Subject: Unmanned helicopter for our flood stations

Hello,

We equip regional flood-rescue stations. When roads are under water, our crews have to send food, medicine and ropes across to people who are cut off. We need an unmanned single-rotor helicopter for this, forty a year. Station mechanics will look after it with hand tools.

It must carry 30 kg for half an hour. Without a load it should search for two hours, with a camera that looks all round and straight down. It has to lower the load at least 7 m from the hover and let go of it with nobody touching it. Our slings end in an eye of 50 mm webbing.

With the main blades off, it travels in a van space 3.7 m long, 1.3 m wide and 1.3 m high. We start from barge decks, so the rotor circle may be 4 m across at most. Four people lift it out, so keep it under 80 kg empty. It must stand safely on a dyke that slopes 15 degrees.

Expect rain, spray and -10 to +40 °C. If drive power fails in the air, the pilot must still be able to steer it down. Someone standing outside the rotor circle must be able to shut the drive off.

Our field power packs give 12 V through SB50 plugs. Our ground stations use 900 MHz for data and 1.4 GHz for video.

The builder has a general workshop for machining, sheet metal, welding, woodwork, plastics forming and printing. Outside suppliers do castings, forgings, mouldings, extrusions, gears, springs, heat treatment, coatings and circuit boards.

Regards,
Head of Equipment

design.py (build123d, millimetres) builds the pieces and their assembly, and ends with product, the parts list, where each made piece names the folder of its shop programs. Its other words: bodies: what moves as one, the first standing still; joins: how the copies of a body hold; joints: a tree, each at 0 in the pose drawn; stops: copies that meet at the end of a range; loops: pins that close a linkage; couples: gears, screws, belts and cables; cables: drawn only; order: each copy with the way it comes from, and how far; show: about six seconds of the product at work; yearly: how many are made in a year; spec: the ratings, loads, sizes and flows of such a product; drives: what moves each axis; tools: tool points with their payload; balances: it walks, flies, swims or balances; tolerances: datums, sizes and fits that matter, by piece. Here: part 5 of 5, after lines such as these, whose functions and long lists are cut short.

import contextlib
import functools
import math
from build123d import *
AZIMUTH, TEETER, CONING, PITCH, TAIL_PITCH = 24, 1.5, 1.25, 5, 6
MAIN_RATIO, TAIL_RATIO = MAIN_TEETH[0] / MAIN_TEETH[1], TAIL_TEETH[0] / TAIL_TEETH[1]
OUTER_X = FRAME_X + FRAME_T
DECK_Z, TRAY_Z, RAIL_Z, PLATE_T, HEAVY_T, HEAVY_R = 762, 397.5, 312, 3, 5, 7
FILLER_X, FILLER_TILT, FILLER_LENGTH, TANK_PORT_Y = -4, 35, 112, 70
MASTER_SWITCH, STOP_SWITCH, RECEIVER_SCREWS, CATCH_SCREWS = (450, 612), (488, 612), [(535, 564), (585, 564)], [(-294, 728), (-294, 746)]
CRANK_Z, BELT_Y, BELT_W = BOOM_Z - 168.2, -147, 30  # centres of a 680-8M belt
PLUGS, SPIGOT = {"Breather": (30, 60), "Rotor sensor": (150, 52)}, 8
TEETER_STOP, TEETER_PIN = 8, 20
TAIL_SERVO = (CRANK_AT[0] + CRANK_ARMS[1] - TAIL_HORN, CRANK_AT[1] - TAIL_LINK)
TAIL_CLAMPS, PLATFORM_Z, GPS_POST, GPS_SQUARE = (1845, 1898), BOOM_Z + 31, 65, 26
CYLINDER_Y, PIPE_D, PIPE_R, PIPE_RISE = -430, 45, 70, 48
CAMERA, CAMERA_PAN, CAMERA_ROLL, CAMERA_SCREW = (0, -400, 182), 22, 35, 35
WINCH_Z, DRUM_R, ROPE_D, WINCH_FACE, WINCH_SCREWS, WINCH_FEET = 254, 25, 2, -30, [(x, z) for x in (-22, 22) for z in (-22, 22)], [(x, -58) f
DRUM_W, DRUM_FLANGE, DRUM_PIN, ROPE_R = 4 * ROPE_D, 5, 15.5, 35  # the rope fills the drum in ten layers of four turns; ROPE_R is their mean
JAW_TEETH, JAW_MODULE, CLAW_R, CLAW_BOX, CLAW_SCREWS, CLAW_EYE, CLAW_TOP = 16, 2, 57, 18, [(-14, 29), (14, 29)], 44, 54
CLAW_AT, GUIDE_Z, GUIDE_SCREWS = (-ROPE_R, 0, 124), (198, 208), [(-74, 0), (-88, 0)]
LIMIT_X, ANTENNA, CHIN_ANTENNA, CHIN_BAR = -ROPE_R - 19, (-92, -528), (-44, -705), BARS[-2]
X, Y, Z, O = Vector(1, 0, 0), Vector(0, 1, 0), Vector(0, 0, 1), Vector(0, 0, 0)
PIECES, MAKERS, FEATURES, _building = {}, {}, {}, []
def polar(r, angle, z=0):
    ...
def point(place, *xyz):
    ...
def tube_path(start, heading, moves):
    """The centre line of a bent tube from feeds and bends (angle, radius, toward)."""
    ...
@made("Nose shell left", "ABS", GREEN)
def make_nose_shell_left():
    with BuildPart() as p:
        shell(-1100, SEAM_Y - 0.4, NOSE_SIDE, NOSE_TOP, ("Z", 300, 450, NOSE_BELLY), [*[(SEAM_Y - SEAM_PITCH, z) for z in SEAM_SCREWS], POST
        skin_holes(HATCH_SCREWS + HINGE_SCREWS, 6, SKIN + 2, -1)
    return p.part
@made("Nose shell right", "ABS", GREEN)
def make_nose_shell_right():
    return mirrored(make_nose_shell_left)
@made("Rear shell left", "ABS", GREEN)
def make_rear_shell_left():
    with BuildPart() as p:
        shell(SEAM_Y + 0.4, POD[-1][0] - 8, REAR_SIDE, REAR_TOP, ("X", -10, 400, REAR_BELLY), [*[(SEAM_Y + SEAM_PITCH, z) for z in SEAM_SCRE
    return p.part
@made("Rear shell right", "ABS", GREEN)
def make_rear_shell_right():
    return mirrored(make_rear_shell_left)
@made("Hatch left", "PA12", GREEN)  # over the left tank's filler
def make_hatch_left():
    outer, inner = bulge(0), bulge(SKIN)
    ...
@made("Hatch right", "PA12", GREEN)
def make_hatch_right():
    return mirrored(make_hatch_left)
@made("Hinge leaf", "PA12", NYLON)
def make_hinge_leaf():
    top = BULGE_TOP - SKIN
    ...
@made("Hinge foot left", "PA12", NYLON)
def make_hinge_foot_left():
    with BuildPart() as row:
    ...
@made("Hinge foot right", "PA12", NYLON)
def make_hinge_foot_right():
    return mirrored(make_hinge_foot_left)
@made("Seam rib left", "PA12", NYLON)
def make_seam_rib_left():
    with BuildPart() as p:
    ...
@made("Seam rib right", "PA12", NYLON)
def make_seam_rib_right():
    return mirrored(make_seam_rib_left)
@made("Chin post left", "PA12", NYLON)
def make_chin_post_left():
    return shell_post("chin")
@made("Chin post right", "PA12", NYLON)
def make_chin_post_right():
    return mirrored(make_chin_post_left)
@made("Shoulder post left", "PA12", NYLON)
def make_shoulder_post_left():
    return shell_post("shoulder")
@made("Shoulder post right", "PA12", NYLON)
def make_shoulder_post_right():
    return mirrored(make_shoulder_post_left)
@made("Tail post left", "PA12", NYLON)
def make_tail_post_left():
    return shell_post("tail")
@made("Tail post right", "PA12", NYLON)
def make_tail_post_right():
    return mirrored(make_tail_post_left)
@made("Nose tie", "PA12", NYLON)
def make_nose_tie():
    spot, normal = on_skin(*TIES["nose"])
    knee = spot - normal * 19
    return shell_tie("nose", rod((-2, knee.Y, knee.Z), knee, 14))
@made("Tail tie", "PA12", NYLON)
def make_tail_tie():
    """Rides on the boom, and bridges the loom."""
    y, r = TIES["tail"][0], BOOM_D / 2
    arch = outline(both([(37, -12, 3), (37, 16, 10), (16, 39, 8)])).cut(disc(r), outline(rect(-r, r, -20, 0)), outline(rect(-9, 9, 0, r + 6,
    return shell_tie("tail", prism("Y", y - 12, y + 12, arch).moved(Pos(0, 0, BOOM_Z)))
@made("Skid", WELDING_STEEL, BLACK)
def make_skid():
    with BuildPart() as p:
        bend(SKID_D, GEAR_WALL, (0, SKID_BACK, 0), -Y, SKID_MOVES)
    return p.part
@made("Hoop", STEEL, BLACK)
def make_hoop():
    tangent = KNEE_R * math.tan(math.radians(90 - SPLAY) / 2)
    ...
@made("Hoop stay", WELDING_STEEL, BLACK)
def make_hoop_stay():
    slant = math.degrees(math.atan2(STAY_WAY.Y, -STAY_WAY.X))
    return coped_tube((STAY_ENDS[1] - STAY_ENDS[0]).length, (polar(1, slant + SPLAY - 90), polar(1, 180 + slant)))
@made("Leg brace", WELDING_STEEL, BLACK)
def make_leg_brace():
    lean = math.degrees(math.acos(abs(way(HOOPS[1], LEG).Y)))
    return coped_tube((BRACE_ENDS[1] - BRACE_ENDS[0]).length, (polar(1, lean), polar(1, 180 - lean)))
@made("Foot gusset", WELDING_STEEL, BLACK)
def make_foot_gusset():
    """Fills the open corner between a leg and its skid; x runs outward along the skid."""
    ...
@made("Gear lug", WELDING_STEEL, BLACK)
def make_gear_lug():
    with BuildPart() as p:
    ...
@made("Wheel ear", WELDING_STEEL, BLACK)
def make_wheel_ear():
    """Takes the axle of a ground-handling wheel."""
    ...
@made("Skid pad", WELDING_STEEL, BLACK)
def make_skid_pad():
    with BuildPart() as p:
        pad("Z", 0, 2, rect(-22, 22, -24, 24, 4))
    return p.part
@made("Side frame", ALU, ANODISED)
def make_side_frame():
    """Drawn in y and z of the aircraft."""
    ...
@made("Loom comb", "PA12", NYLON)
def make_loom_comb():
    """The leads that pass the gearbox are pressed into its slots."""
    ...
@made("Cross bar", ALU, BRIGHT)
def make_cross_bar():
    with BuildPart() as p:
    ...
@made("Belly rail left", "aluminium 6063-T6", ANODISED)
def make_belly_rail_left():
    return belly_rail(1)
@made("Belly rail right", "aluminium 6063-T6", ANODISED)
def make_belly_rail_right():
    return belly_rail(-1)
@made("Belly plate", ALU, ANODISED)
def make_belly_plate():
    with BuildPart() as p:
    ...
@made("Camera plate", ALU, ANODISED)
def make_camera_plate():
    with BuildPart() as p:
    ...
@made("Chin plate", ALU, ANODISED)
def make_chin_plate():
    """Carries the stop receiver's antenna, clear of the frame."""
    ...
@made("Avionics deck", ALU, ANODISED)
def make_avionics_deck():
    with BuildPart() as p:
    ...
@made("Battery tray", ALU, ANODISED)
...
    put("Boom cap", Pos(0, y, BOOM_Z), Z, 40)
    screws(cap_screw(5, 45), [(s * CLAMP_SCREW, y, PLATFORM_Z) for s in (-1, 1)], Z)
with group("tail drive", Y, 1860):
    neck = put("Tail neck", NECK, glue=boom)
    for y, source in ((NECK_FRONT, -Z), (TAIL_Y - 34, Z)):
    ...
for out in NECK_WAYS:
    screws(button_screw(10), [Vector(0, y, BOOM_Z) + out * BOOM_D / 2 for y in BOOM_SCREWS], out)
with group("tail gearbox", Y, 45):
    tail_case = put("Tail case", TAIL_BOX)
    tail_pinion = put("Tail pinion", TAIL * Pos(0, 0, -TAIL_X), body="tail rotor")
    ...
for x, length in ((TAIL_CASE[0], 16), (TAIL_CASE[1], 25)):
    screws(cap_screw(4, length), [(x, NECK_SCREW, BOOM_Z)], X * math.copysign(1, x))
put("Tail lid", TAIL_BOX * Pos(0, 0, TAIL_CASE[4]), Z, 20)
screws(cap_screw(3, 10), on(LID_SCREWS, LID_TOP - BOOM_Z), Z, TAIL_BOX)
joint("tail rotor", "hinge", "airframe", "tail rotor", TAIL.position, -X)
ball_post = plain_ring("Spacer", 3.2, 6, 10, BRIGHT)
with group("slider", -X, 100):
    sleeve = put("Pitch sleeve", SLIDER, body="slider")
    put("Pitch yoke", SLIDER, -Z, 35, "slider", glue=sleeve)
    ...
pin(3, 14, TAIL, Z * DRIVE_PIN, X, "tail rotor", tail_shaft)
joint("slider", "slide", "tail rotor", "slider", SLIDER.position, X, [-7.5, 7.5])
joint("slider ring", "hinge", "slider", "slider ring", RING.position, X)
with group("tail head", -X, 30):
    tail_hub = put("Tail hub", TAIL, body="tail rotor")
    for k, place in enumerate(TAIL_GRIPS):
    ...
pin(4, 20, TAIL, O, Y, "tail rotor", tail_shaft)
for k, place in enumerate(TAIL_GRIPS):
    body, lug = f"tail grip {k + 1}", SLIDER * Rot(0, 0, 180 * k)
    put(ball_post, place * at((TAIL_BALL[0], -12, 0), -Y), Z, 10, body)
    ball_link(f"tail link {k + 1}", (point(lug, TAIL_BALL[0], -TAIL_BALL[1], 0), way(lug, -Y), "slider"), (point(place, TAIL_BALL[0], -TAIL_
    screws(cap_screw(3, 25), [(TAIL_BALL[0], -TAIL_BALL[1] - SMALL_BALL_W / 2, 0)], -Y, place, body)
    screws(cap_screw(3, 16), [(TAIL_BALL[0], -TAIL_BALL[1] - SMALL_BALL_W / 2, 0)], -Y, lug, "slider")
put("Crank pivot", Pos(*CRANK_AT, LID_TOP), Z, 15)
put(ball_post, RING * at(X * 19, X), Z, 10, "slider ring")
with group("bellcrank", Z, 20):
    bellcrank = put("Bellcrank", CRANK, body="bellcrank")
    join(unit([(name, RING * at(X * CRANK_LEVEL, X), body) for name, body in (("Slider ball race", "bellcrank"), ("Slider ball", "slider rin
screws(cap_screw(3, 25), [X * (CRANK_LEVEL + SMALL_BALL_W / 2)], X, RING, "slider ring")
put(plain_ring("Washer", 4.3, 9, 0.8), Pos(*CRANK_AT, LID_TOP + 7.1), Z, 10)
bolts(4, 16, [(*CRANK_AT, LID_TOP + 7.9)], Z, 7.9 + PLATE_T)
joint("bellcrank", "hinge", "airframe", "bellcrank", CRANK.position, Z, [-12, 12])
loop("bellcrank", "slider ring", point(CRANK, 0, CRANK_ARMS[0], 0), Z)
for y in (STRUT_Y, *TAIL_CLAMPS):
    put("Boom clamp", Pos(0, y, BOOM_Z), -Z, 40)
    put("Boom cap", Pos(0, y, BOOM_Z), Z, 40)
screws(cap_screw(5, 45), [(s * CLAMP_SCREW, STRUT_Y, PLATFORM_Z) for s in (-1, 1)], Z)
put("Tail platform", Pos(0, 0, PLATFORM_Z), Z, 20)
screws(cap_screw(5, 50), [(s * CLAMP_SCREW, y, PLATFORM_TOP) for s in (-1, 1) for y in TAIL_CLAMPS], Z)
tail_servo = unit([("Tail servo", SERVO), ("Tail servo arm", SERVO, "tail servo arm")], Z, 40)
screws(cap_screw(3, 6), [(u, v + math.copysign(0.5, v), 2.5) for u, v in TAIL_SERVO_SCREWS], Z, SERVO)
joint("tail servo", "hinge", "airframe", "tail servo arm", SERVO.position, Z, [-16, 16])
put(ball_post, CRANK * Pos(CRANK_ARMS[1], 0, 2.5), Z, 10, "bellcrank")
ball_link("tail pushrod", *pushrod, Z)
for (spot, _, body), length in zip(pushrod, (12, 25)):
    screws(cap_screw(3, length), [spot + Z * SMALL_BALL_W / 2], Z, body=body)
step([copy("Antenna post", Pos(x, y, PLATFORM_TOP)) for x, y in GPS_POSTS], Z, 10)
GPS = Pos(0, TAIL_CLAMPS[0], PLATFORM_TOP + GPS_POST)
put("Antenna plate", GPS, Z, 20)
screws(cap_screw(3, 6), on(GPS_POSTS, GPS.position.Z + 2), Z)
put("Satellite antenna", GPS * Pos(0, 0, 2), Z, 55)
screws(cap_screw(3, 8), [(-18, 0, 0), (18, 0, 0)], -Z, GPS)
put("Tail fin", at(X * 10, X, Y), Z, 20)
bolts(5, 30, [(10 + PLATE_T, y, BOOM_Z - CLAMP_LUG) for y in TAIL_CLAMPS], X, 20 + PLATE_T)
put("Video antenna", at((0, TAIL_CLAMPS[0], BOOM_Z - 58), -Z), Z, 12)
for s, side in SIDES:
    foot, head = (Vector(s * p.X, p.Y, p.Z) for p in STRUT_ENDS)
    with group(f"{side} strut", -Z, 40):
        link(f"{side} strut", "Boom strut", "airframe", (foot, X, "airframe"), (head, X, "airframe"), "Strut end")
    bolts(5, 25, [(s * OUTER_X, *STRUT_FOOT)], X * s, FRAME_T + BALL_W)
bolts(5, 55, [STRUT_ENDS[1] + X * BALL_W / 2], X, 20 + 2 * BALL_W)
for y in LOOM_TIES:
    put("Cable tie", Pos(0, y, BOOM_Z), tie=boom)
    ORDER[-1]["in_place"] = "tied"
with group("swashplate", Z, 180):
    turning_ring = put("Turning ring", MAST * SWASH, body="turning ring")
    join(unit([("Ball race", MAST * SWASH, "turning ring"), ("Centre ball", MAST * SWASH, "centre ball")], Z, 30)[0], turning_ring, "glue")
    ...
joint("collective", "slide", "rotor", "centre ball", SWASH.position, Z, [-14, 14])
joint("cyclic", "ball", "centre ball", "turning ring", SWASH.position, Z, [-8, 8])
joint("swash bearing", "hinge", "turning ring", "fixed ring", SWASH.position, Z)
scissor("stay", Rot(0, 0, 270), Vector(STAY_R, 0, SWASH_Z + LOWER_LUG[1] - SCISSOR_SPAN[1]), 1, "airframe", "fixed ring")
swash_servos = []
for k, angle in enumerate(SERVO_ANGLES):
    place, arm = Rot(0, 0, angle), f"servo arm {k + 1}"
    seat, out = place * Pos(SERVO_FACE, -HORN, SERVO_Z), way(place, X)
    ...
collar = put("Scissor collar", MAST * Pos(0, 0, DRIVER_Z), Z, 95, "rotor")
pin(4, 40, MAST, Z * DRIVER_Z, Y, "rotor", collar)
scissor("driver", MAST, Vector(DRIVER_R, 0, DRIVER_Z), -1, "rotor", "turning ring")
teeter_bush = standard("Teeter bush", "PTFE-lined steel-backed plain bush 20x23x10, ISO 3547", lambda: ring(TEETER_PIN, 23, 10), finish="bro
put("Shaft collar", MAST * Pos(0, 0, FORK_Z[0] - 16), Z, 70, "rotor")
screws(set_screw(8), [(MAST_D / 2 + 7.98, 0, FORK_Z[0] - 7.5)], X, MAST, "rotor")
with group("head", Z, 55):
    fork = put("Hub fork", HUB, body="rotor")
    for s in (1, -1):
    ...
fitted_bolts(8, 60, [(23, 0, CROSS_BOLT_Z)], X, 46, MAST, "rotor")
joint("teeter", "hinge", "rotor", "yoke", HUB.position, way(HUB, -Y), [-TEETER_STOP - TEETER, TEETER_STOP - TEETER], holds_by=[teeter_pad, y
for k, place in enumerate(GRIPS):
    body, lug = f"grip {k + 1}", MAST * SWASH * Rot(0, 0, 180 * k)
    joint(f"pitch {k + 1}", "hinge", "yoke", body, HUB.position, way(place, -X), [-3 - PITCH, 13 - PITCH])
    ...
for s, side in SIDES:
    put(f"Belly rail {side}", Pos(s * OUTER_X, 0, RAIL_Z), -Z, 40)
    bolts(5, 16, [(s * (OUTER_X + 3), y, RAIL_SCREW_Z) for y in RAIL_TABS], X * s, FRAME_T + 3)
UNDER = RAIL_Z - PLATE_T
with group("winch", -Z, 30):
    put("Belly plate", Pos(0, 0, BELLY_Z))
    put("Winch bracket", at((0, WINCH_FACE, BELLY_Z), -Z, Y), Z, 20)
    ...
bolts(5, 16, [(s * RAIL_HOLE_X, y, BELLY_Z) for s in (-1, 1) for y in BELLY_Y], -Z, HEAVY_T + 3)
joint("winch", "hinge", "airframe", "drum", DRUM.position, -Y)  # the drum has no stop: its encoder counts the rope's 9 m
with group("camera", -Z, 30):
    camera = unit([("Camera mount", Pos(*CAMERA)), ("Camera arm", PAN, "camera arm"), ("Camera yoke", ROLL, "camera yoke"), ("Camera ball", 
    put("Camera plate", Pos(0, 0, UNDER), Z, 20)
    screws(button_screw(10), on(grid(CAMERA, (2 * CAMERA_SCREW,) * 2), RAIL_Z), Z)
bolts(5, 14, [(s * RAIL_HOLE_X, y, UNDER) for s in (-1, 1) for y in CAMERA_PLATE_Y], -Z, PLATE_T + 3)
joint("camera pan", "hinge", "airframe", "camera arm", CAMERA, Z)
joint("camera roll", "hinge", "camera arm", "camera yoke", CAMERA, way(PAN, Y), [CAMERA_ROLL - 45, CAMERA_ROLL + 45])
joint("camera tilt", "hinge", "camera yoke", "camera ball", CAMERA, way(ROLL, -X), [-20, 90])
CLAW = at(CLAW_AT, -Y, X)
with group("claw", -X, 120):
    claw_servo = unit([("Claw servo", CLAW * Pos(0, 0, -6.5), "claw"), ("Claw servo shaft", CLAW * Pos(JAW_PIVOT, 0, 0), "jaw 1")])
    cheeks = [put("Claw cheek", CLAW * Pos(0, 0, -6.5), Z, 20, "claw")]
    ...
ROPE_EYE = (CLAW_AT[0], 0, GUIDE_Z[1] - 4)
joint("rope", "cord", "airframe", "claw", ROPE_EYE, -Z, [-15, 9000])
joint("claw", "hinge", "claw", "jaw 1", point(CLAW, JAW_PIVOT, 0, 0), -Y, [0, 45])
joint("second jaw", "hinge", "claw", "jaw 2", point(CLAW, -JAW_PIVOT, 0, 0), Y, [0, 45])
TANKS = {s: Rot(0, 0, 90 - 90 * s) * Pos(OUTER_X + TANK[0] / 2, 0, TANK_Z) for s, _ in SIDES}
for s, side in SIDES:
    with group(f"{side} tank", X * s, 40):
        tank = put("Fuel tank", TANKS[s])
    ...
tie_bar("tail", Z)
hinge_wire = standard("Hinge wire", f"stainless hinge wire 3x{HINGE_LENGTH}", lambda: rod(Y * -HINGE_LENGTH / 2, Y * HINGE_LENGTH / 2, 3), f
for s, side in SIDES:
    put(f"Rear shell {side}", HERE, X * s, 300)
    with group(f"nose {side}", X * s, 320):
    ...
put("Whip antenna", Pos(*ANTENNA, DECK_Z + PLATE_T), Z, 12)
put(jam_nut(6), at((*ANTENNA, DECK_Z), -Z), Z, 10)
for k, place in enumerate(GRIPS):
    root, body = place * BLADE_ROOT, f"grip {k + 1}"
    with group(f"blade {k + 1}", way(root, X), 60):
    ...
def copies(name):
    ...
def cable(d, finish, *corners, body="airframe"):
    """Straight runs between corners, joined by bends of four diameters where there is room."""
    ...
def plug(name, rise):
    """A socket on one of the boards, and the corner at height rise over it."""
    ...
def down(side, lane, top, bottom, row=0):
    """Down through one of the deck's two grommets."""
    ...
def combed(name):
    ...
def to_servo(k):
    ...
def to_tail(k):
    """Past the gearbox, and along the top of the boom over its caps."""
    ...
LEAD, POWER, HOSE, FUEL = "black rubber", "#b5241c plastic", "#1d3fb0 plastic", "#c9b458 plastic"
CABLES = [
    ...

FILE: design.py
    cable(4, LEAD, *plug("can: autopilot", 800), (-28, -398, 800), (-28, -350, 790), (-28, -323, 790)),
    cable(4, LEAD, *plug("can: payload port", 825), (-36, -412, 825), (-36, -350, 795), (-36, -323, 795)),
    cable(4, LEAD, *plug("can: radio", 798), (42, -345, 782), (42, -318, 782)),
    cable(4, LEAD, *plug("can: engine", 800), (-2, -423, 800), (-12, -423, 780), (-30, -423, 780)),
    cable(4.5, LEAD, *plug("can: swash servo 1", 806), (55, -240, 806), (180, -150, 812), (150, -20, 812), (95, 190, 790), *to_servo(0)),
    cable(4.5, LEAD, *plug("can: swash servo 2", 812), (46, -325, 812), (-60, -240, 812), (-175, -130, 790), *to_servo(1)),
    cable(4.5, LEAD, *plug("can: swash servo 3", 797), (102, -380, 797), (102, -240, 797), (150, -160, 785), *to_servo(2)),
    cable(4, LEAD, *plug("can: camera", 798), *down(1, -1, 798, 690, -5), (96, -378, 620), (96, -378, 380), (5, CAMERA[1], 370), (5, CAMERA[1], UNDER)),
    cable(4, LEAD, (51, -318, 782), *down(1, -21, 782, 690), (96, -368, 610), (96, -368, 388), (-5, CAMERA[1] + 5, 380), (-5, CAMERA[1] + 5, UNDER)),
    cable(4, LEAD, *plug("can: winch", 812), *down(1, -6, 812, 680, 2), (84, -250, 620), (84, -208, 420), (50, -212, 220), (0, -212, 220), (0, -187, 220)),
    cable(3, LEAD, (LIMIT_X, 0, GUIDE_Z[1] + 22), (LIMIT_X, 0, 244), (LIMIT_X, -60, 244), (-31, -60, 244)),
    cable(4, LEAD, *plug("can: tail servo", 808), *down(1, 4, 808, 734), *to_tail(0), (-26, 1775, 694), (-44, 1810, 684), (-44, 1895, 684), (TAIL_SERVO[0], TAIL_SERVO[1] - 30, 684)),
    cable(4, LEAD, *plug("can: satellite antenna", 819), *down(1, 10, 819, 734), *to_tail(1), (0, 1800, 708), (0, TAIL_CLAMPS[0], 708), (0, TAIL_CLAMPS[0], GPS.position.Z - 44)),
    cable(3, LEAD, (87, -318, 780), *down(1, 15, 780, 734), *to_tail(2), (24, 1765, 690), (32, 1790, 660), (30, TAIL_CLAMPS[0] - 22, 604), (22, TAIL_CLAMPS[0], 604), (6.5, TAIL_CLAMPS[0], 604)),
    cable(3, LEAD, (19, -300, 776), (4, -300, 776), (0, -322, 776), (-22, -334, 776), *down(0, 21, 776, 738), (*ANTENNA, 738), (*ANTENNA, DECK_Z - 4)),
    cable(3, LEAD, (-57, -323, 785), *down(0, 5, 785, 728), (-92, -235, 734), (-126, -165, 734), (-126, 20, 756), polar(*PLUGS["Rotor sensor"][::-1], 756), polar(*PLUGS["Rotor sensor"][::-1], 740)),
    cable(3, LEAD, (-78, -323, 785), *down(0, -16, 785, 722, 6), (-96, -235, 727), (-112, -185, 724), (-170, -150, 705), point(TANKS[-1] * TANK_PORT, 0, 35, 12), point(TANKS[-1] * TANK_PORT, 0, 6, 12)),
    cable(5, POWER, (-73, -385, 783), *down(0, -11, 783, 712), (0, CYLINDER_Y, 712), (0, CYLINDER_Y, CRANK_Z + 180)),
    cable(6, LEAD, (-64, -385, 783), *down(0, -2, 783, 690), (-10, -320, 630), (-10, -320, CRANK_Z + 55)),
    cable(5, HOSE, (-19, -358, 786), *down(0, 13, 786, 690), (-22, -392, 690), (-22, -392, CRANK_Z + 153)),
    cable(5, LEAD, (-19, -358, 826), (-70, -358, 826), (-OUTER_X - 23, CATCH_SCREWS[0][0], 810), (-OUTER_X - 23, CATCH_SCREWS[0][0], 785)),
    cable(24, HOSE, *HOT_HOSE),
    cable(24, HOSE, (-100, 742, 520), (-100, 895, 520), (-110, 895, 724), (-150, 730, 614), (-138, 620, 608), (-84, 480, 610), (-84, -110, 610), (-74, -250, CRANK_Z + 40), (-74, -312, CRANK_Z + 40)),
    cable(7, FUEL, point(TANKS[1] * TANK_DRAIN, -22, 0, 31), (91, 0, 416), (91, 270, 416)),
    cable(7, FUEL, point(TANKS[-1] * TANK_DRAIN, -22, 0, 31), (-40, 0, 416), (81, 120, 416), (81, 270, 416)),
    *[cable(5, FUEL, *[point(TANKS[s] * TANK_PORT, 0, 0, z) for z in (20, 45)], (s * 140, s * TANK_PORT_Y + 30, 700), (s * (OUTER_X + 2.5), 196, 700), (s * (OUTER_X + 2.5), 196, 372)) for s, _ in SIDES],
    cable(7, FUEL, (78, 335, 440.5), (78, 335, 485), (102, 300, 485), (102, 170, 520), *combed("fuel"), (82, -130, 520), (74, -240, 584), (86, -375, CRANK_Z + 84), (86, -408, CRANK_Z + 84)),
    {"d": ROPE_D, "finish": "grey plastic", "through": [["airframe", (-ROPE_FULL, 0, WINCH_Z), -Z], ["airframe", ROPE_EYE, -Z], ["claw", point(CLAW, 0, CLAW_EYE + 6, 0), -Z]]},
    cable(2.5, LEAD, *[point(CLAW, 16, y, z) for y, z in ((35, 16), (51, 16), (51, -16), (35, -16))], body="claw"),
]
for lead in CABLES:
    lead["through"] = [[body, Vector(p) + LIFT, along] for body, p, along in lead["through"]]

if __name__ == "__main__":
    assembly = Compound(children=[
        *copies("Skid"),  # Skid
        *copies("Hoop"),  # Hoop
        *copies("Hoop stay"),  # Hoop stay
        *copies("Gear lug"),  # Gear lug
        *copies("Leg brace"),  # Leg brace
        *copies("Foot gusset"),  # Foot gusset
        *copies("Skid pad"),  # Skid pad
        *copies("Wheel ear"),  # Wheel ear
        *copies("Tube cap"),  # Tube cap
        *copies("Gearbox case"),  # Gearbox case
        *copies("Drain plug"),  # Drain plug
        *copies("Dowel 6x12"),  # Dowel 6x12
        *copies("Main pinion"),  # Main pinion
        *copies("Input shaft"),  # Input shaft
        *copies("Pinion key"),  # Pinion key
        *copies("Pinion seal"),  # Pinion seal
        *copies("Shim 20.1x28x0.5"),  # Shim 20.1x28x0.5
        *copies("Inner ring 6304"),  # Inner ring 6304
        *copies("Outer ring 6304"),  # Outer ring 6304
        *copies("Bearing keeper"),  # Bearing keeper
        *copies("Screw M4x12"),  # Screw M4x12
        *copies("Lip seal"),  # Lip seal
        *copies("Inner ring 6004"),  # Inner ring 6004
        *copies("Outer ring 6004"),  # Outer ring 6004
        *copies("Gearbox cover"),  # Gearbox cover
        *copies("O ring 190x2"),  # O ring 190x2
        *copies("Scissor post"),  # Scissor post
        *copies("Screw M4x16"),  # Screw M4x16
        *copies("Inner ring 6006"),  # Inner ring 6006
        *copies("Outer ring 6006"),  # Outer ring 6006
        *copies("Mast"),  # Mast
        *copies("Shim 30.1x36x0.5"),  # Shim 30.1x36x0.5
        *copies("Mast plug"),  # Mast plug
        *copies("Crown wheel"),  # Crown wheel
        *copies("Screw M6x16"),  # Screw M6x16
        *copies("Spring pin 6x16"),  # Spring pin 6x16
        *copies("Shaft collar"),  # Shaft collar
        *copies("Set screw M8x8"),  # Set screw M8x8
        *copies("Screw M5x16"),  # Screw M5x16
        *copies("Breather"),  # Breather
        *copies("Rotor sensor"),  # Rotor sensor
        *copies("Pulley spacer"),  # Pulley spacer
        *copies("Pulley key"),  # Pulley key
        *copies("Large pulley"),  # Large pulley
        *copies("Freewheel"),  # Freewheel
        *copies("Washer 8.4x24x2"),  # Washer 8.4x24x2
        *copies("Screw M8x16"),  # Screw M8x16
        *copies("Side frame"),  # Side frame
        *copies("Clinch nut M5"),  # Clinch nut M5
        *copies("Loom comb"),  # Loom comb
        *copies("Screw M4x10"),  # Screw M4x10
        *copies("Screw M6x14"),  # Screw M6x14
        *copies("Cross bar"),  # Cross bar
        *copies("Boom saddle"),  # Boom saddle
        *copies("Lock nut M6"),  # Lock nut M6
        *copies("Engine"),  # Engine
        *copies("Generator cover"),  # Generator cover
        *copies("Engine head"),  # Engine head
        *copies("Crankshaft"),  # Crankshaft
        *copies("Clutch"),  # Clutch
        *copies("Screw M8x35"),  # Screw M8x35
        *copies("Inner ring 2205"),  # Inner ring 2205
        *copies("Outer ring 2205"),  # Outer ring 2205
        *copies("Engine mount"),  # Engine mount
        *copies("Exhaust gasket"),  # Exhaust gasket
        *copies("Exhaust pipe"),  # Exhaust pipe
        *copies("Exhaust flange"),  # Exhaust flange
        *copies("Silencer"),  # Silencer
        *copies("Outlet pipe"),  # Outlet pipe
        *copies("Silencer stay"),  # Silencer stay
        *copies("Outlet stay"),  # Outlet stay
        *copies("Header lagging"),  # Header lagging
        *copies("Outlet lagging"),  # Outlet lagging
        *copies("Screw M8x14"),  # Screw M8x14
        *copies("Belt"),  # Belt
        *copies("Belt strut"),  # Belt strut
        *copies("Shim 6.4x12x1"),  # Shim 6.4x12x1
        *copies("Screw M6x20"),  # Screw M6x20
        *copies("Starter socket"),  # Starter socket
        *copies("Screw M3x20"),  # Screw M3x20
        *copies("Catch can"),  # Catch can
        *copies("Button screw M4x10"),  # Button screw M4x10
        *copies("Chin plate"),  # Chin plate
        *copies("Stub antenna"),  # Stub antenna
        *copies("Jam nut M6"),  # Jam nut M6
        *copies("Button screw M4x12"),  # Button screw M4x12
        *copies("Battery tray"),  # Battery tray
        *copies("Fuel pump"),  # Fuel pump
        *copies("Board post"),  # Board post
        *copies("Power board"),  # Power board
        *copies("Screw M3x6"),  # Screw M3x6
        *copies("Battery"),  # Battery
        *copies("Battery strap"),  # Battery strap
        *copies("Avionics deck"),  # Avionics deck
        *copies("Autopilot"),  # Autopilot
        *copies("Data radio"),  # Data radio
        *copies("Ignition unit"),  # Ignition unit
        *copies("Header tank"),  # Header tank
        *copies("Header cap"),  # Header cap
        *copies("CAN board"),  # CAN board
        *copies("Grommet"),  # Grommet
        *copies("Radiator"),  # Radiator
        *copies("Hose clip"),  # Hose clip
        *copies("Master switch"),  # Master switch
        *copies("Jam nut M12"),  # Jam nut M12
        *copies("Stop switch"),  # Stop switch
        *copies("Stop receiver"),  # Stop receiver
        *copies("Boom"),  # Boom
        *copies("Boom cap"),  # Boom cap
        *copies("Screw M5x45"),  # Screw M5x45
        *copies("Tail neck"),  # Tail neck
        *copies("Inner ring 6901"),  # Inner ring 6901
        *copies("Outer ring 6901"),  # Outer ring 6901
        *copies("Tail input shaft"),  # Tail input shaft
        *copies("Tail gear"),  # Tail gear
        *copies("Dowel 4x20"),  # Dowel 4x20
        *copies("Tail shaft"),  # Tail shaft
        *copies("Bearing hanger"),  # Bearing hanger
        *copies("Inner ring 6903"),  # Inner ring 6903
        *copies("Outer ring 6903"),  # Outer ring 6903
        *copies("Bearing sleeve"),  # Bearing sleeve
        *copies("O ring 43x2"),  # O ring 43x2
        *copies("Tail coupling"),  # Tail coupling
        *copies("Tail case"),  # Tail case
        *copies("Tail pinion"),  # Tail pinion
        *copies("Tail rotor shaft"),  # Tail rotor shaft
        *copies("Fitted bolt M4x20"),  # Fitted bolt M4x20
        *copies("Washer 5.3x15x1.2"),  # Washer 5.3x15x1.2
        *copies("Screw M5x8"),  # Screw M5x8
        *copies("Screw M4x25"),  # Screw M4x25
        *copies("Tail lid"),  # Tail lid
        *copies("Screw M3x10"),  # Screw M3x10
        *copies("Pitch sleeve"),  # Pitch sleeve
        *copies("Pitch yoke"),  # Pitch yoke
        *copies("Pitch ring"),  # Pitch ring
        *copies("Inner ring 6802"),  # Inner ring 6802
        *copies("Outer ring 6802"),  # Outer ring 6802
        *copies("Circlip 24"),  # Circlip 24
        *copies("Circlip 15"),  # Circlip 15
        *copies("Dowel 3x14"),  # Dowel 3x14
        *copies("Tail hub"),  # Tail hub
        *copies("Tail grip"),  # Tail grip
        *copies("Inner ring 688"),  # Inner ring 688
        *copies("Outer ring 688"),  # Outer ring 688
        *copies("Housing race F8-16M"),  # Housing race F8-16M
        *copies("Shaft race F8-16M"),  # Shaft race F8-16M
        *copies("Shim 8x10x1"),  # Shim 8x10x1
        *copies("Washer 5.3x10x1"),  # Washer 5.3x10x1
        *copies("Screw M5x10"),  # Screw M5x10
        *copies("Tail blade"),  # Tail blade
        *copies("Tail doubler"),  # Tail doubler
        *copies("Tail root washer"),  # Tail root washer
        *copies("Rivet 4x9"),  # Rivet 4x9
        *copies("Fitted bolt M5x35"),  # Fitted bolt M5x35
        *copies("Washer M5"),  # Washer M5
        *copies("Lock nut M5"),  # Lock nut M5
        *copies("Spacer 3.2x6x10"),  # Spacer 3.2x6x10
        *copies("Ball link"),  # Ball link
        *copies("Link ball"),  # Link ball
        *copies("Screw M3x25"),  # Screw M3x25
        *copies("Screw M3x16"),  # Screw M3x16
        *copies("Crank pivot"),  # Crank pivot
        *copies("Bellcrank"),  # Bellcrank
        *copies("Slider ball race"),  # Slider ball race
        *copies("Slider ball"),  # Slider ball
        *copies("Washer 4.3x9x0.8"),  # Washer 4.3x9x0.8
        *copies("Lock nut M4"),  # Lock nut M4
        *copies("Boom clamp"),  # Boom clamp
        *copies("Tail platform"),  # Tail platform
        *copies("Screw M5x50"),  # Screw M5x50
        *copies("Tail servo"),  # Tail servo
        *copies("Tail servo arm"),  # Tail servo arm
        *copies("Screw M3x12"),  # Screw M3x12
        *copies("Antenna post"),  # Antenna post
        *copies("Antenna plate"),  # Antenna plate
        *copies("Satellite antenna"),  # Satellite antenna
        *copies("Screw M3x8"),  # Screw M3x8
        *copies("Tail fin"),  # Tail fin
        *copies("Screw M5x30"),  # Screw M5x30
        *copies("Video antenna"),  # Video antenna
        *copies("Boom strut"),  # Boom strut
        *copies("Strut end"),  # Strut end
        *copies("Rod end"),  # Rod end
        *copies("Rod end ball"),  # Rod end ball
        *copies("Jam nut M5"),  # Jam nut M5
        *copies("Screw M5x25"),  # Screw M5x25
        *copies("Screw M5x55"),  # Screw M5x55
        *copies("Cable tie"),  # Cable tie
        *copies("Turning ring"),  # Turning ring
        *copies("Ball race"),  # Ball race
        *copies("Centre ball"),  # Centre ball
        *copies("Fixed ring"),  # Fixed ring
        *copies("Inner ring 61811"),  # Inner ring 61811
        *copies("Outer ring 61811"),  # Outer ring 61811
        *copies("Inner keeper"),  # Inner keeper
        *copies("Outer keeper"),  # Outer keeper
        *copies("Ball keeper"),  # Ball keeper
        *copies("Scissor link"),  # Scissor link
        *copies("Scissor arm"),  # Scissor arm
        *copies("Dowel 6x16"),  # Dowel 6x16
        *copies("Servo bracket"),  # Servo bracket
        *copies("Screw M5x12"),  # Screw M5x12
        *copies("Swash servo"),  # Swash servo
        *copies("Swash servo arm"),  # Swash servo arm
        *copies("Servo rod"),  # Servo rod
        *copies("Screw M5x20"),  # Screw M5x20
        *copies("Scissor collar"),  # Scissor collar
        *copies("Dowel 4x40"),  # Dowel 4x40
        *copies("Hub fork"),  # Hub fork
        *copies("Teeter bush"),  # Teeter bush
        *copies("Teeter pad"),  # Teeter pad
        *copies("Yoke"),  # Yoke
        *copies("Teeter pin"),  # Teeter pin
        *copies("Screw M8x25"),  # Screw M8x25
        *copies("Hub cap"),  # Hub cap
        *copies("Spindle"),  # Spindle
        *copies("Shim 17x22x1"),  # Shim 17x22x1
        *copies("Blade grip"),  # Blade grip
        *copies("Inner ring 6003"),  # Inner ring 6003
        *copies("Outer ring 6003"),  # Outer ring 6003
        *copies("Dowel 4x10"),  # Dowel 4x10
        *copies("Pitch arm"),  # Pitch arm
        *copies("Housing race 81103"),  # Housing race 81103
        *copies("Shaft race 81103"),  # Shaft race 81103
        *copies("Washer 17x29x3"),  # Washer 17x29x3
        *copies("Washer 10.5x22x3"),  # Washer 10.5x22x3
        *copies("Screw M10x25"),  # Screw M10x25
        *copies("Fitted bolt M8x60"),  # Fitted bolt M8x60
        *copies("Washer M8"),  # Washer M8
        *copies("Lock nut M8"),  # Lock nut M8
        *copies("Pitch rod"),  # Pitch rod
        *copies("Belly rail left"),  # Belly rail left
        *copies("Belly rail right"),  # Belly rail right
        *copies("Belly plate"),  # Belly plate
        *copies("Winch bracket"),  # Winch bracket
        *copies("Screw M5x18"),  # Screw M5x18
        *copies("Winch motor"),  # Winch motor
        *copies("Winch shaft"),  # Winch shaft
        *copies("Winch drum"),  # Winch drum
        *copies("Dowel 5x28"),  # Dowel 5x28
        *copies("Rope coil"),  # Rope coil
        *copies("Rope guide"),  # Rope guide
        *copies("Fairlead"),  # Fairlead
        *copies("Limit sensor"),  # Limit sensor
        *copies("Camera mount"),  # Camera mount
        *copies("Camera arm"),  # Camera arm
        *copies("Camera yoke"),  # Camera yoke
        *copies("Camera ball"),  # Camera ball
        *copies("Camera plate"),  # Camera plate
        *copies("Screw M5x14"),  # Screw M5x14
        *copies("Claw servo"),  # Claw servo
        *copies("Claw servo shaft"),  # Claw servo shaft
        *copies("Claw cheek"),  # Claw cheek
        *copies("Rope thimble"),  # Rope thimble
        *copies("Driven jaw"),  # Driven jaw
        *copies("Dowel 3x20"),  # Dowel 3x20
        *copies("Following jaw"),  # Following jaw
        *copies("Dowel 8x12"),  # Dowel 8x12
        *copies("Spacer 4.3x8x7"),  # Spacer 4.3x8x7
        *copies("Claw receiver"),  # Claw receiver
        *copies("Screw M4x40"),  # Screw M4x40
        *copies("Limit striker"),  # Limit striker
        *copies("Fuel tank"),  # Fuel tank
        *copies("Fuel cap"),  # Fuel cap
        *copies("Tank outlet"),  # Tank outlet
        *copies("Tank vent"),  # Tank vent
        *copies("Tank strap"),  # Tank strap
        *copies("Seam rib left"),  # Seam rib left
        *copies("Insert M4x6"),  # Insert M4x6
        *copies("Chin post left"),  # Chin post left
        *copies("Shoulder post left"),  # Shoulder post left
        *copies("Tail post left"),  # Tail post left
        *copies("Level sender"),  # Level sender
        *copies("Seam rib right"),  # Seam rib right
        *copies("Chin post right"),  # Chin post right
        *copies("Shoulder post right"),  # Shoulder post right
        *copies("Tail post right"),  # Tail post right
        *copies("Tail tie"),  # Tail tie
        *copies("Rear shell left"),  # Rear shell left
        *copies("Nose shell left"),  # Nose shell left
        *copies("Press nut"),  # Press nut
        *copies("Hinge foot left"),  # Hinge foot left
        *copies("Hatch left"),  # Hatch left
        *copies("Hinge leaf"),  # Hinge leaf
        *copies("Rivet 3x4"),  # Rivet 3x4
        *copies("Hinge wire"),  # Hinge wire
        *copies("Nose tie"),  # Nose tie
        *copies("Button screw M4x8"),  # Button screw M4x8
        *copies("Rear shell right"),  # Rear shell right
        *copies("Nose shell right"),  # Nose shell right
        *copies("Hinge foot right"),  # Hinge foot right
        *copies("Hatch right"),  # Hatch right
        *copies("Whip antenna"),  # Whip antenna
        *copies("Leading edge"),  # Leading edge
        *copies("Dowel 4x8"),  # Dowel 4x8
        *copies("Blade underside"),  # Blade underside
        *copies("Main blade"),  # Main blade
        *copies("Root doubler"),  # Root doubler
        *copies("Root bush"),  # Root bush
        *copies("Fitted bolt M6x32"),  # Fitted bolt M6x32
        *copies("Washer M6"),  # Washer M6
        *copies("Fitted bolt M12x72"),  # Fitted bolt M12x72
        *copies("Washer M12"),  # Washer M12
        *copies("Lock nut M12"),  # Lock nut M12
    ])

product = {
    "name": "Unmanned single-rotor rescue helicopter",
    "yearly": 40,
    "pieces": {name: PIECES[name] for name in PLACES},
    "bodies": BODIES,
    "joins": JOINS,
    "joints": JOINTS,
    "stops": [{"joint": "teeter", "at": s * TEETER_STOP - TEETER, "between": [yoke, hub_cap]} for s in (-1, 1)],
    "loops": LOOPS,
    "couples": [
        {"follows": "input", "drive": "rotor", "ratio": MAIN_RATIO, "between": [pinion, crown]},
        {"follows": "crank", "drive": "input", "between": [clutch, pulley], "belt": belt},
        {"follows": "tail rotor", "drive": "input", "ratio": TAIL_RATIO, "between": [tail_pinion, tail_gear]},
        {"follows": "rope", "drive": "winch", "ratio": math.radians(ROPE_R), "drum": drum},  # on the mean layer
        {"follows": "second jaw", "drive": "claw", "ratio": 1, "between": jaws[::-1]},
    ],
    "drives": [
        {"joint": "rotor", "by": [engine, crankshaft], "rated": 200, "peak": 230, "speed": 5160},
        *[{"joint": f"swash servo {k + 1}", "by": parts, "rated": 7, "peak": 11, "speed": 330} for k, parts in enumerate(swash_servos)],
        {"joint": "tail servo", "by": tail_servo, "rated": 2.5, "peak": 4, "speed": 500},
        *[{"joint": name, "by": camera[k:k + 2], "rated": 0.4, "peak": 0.9, "speed": 60} for k, name in enumerate(("camera pan", "camera roll", "camera tilt"))],
        # Winch and claw have no brake of their own: their worms lock themselves
        {"joint": "winch", "by": winch, "rated": 15, "peak": 24, "speed": 220, "brake": True},
        {"joint": "claw", "by": claw_servo, "rated": 6, "peak": 9, "speed": 60, "brake": True},
    ],
    "tools": [{"on": "Claw cheek-1", "at": point(CLAW, 0, -2 * CLAW_R + 6, 0) + LIFT, "payload_kg": 30}],
    "balances": True,
    "cables": CABLES,
    "order": ORDER,
    "tolerances": {"together": [["Tail shaft", "Tail input shaft"], ["Tail shaft", "Tail coupling"]]},
    "show": [
        {"move": {"rotor": 360, "camera roll": CAMERA_ROLL, "claw": 45}, "seconds": 1.5},
        {"move": {"rotor": 1080, "swash servo 1": 20, "swash servo 2": 20, "swash servo 3": 20, "tail servo": 10, "camera pan": 160, "claw": 0}, "seconds": 1.5, "steady": True},
        {"move": {"rotor": 1800, "swash servo 1": 14, "swash servo 2": -6, "swash servo 3": -6, "tail servo": -10, "camera tilt": 70, "winch": -20}, "seconds": 1.5, "steady": True},
        {"move": {"rotor": 2520, "swash servo 1": 0, "swash servo 2": 0, "swash servo 3": 0, "tail servo": 0, "winch": 0, "claw": 45}, "seconds": 1.5, "steady": True},
    ],
    "spec": {
        "grams": 62000,
        "volts": 12,
        "loads": [{"joint": "rotor", "newton_metres": 200}, {"on": tail_hub, "newtons": 100, "way": X}, {"on": drum, "newtons": 300, "way": -Z}],
        "flows": [{"of": "exhaust gas", "bar": 0.2, "in": PIPE_START - X * 5 + LIFT, "out": tube_path(OUTLET_START, OUTLET_WAY, [*OUTLET_MOVES[:-1], 25])[1] + LIFT, "bore": 24}],
    },
}
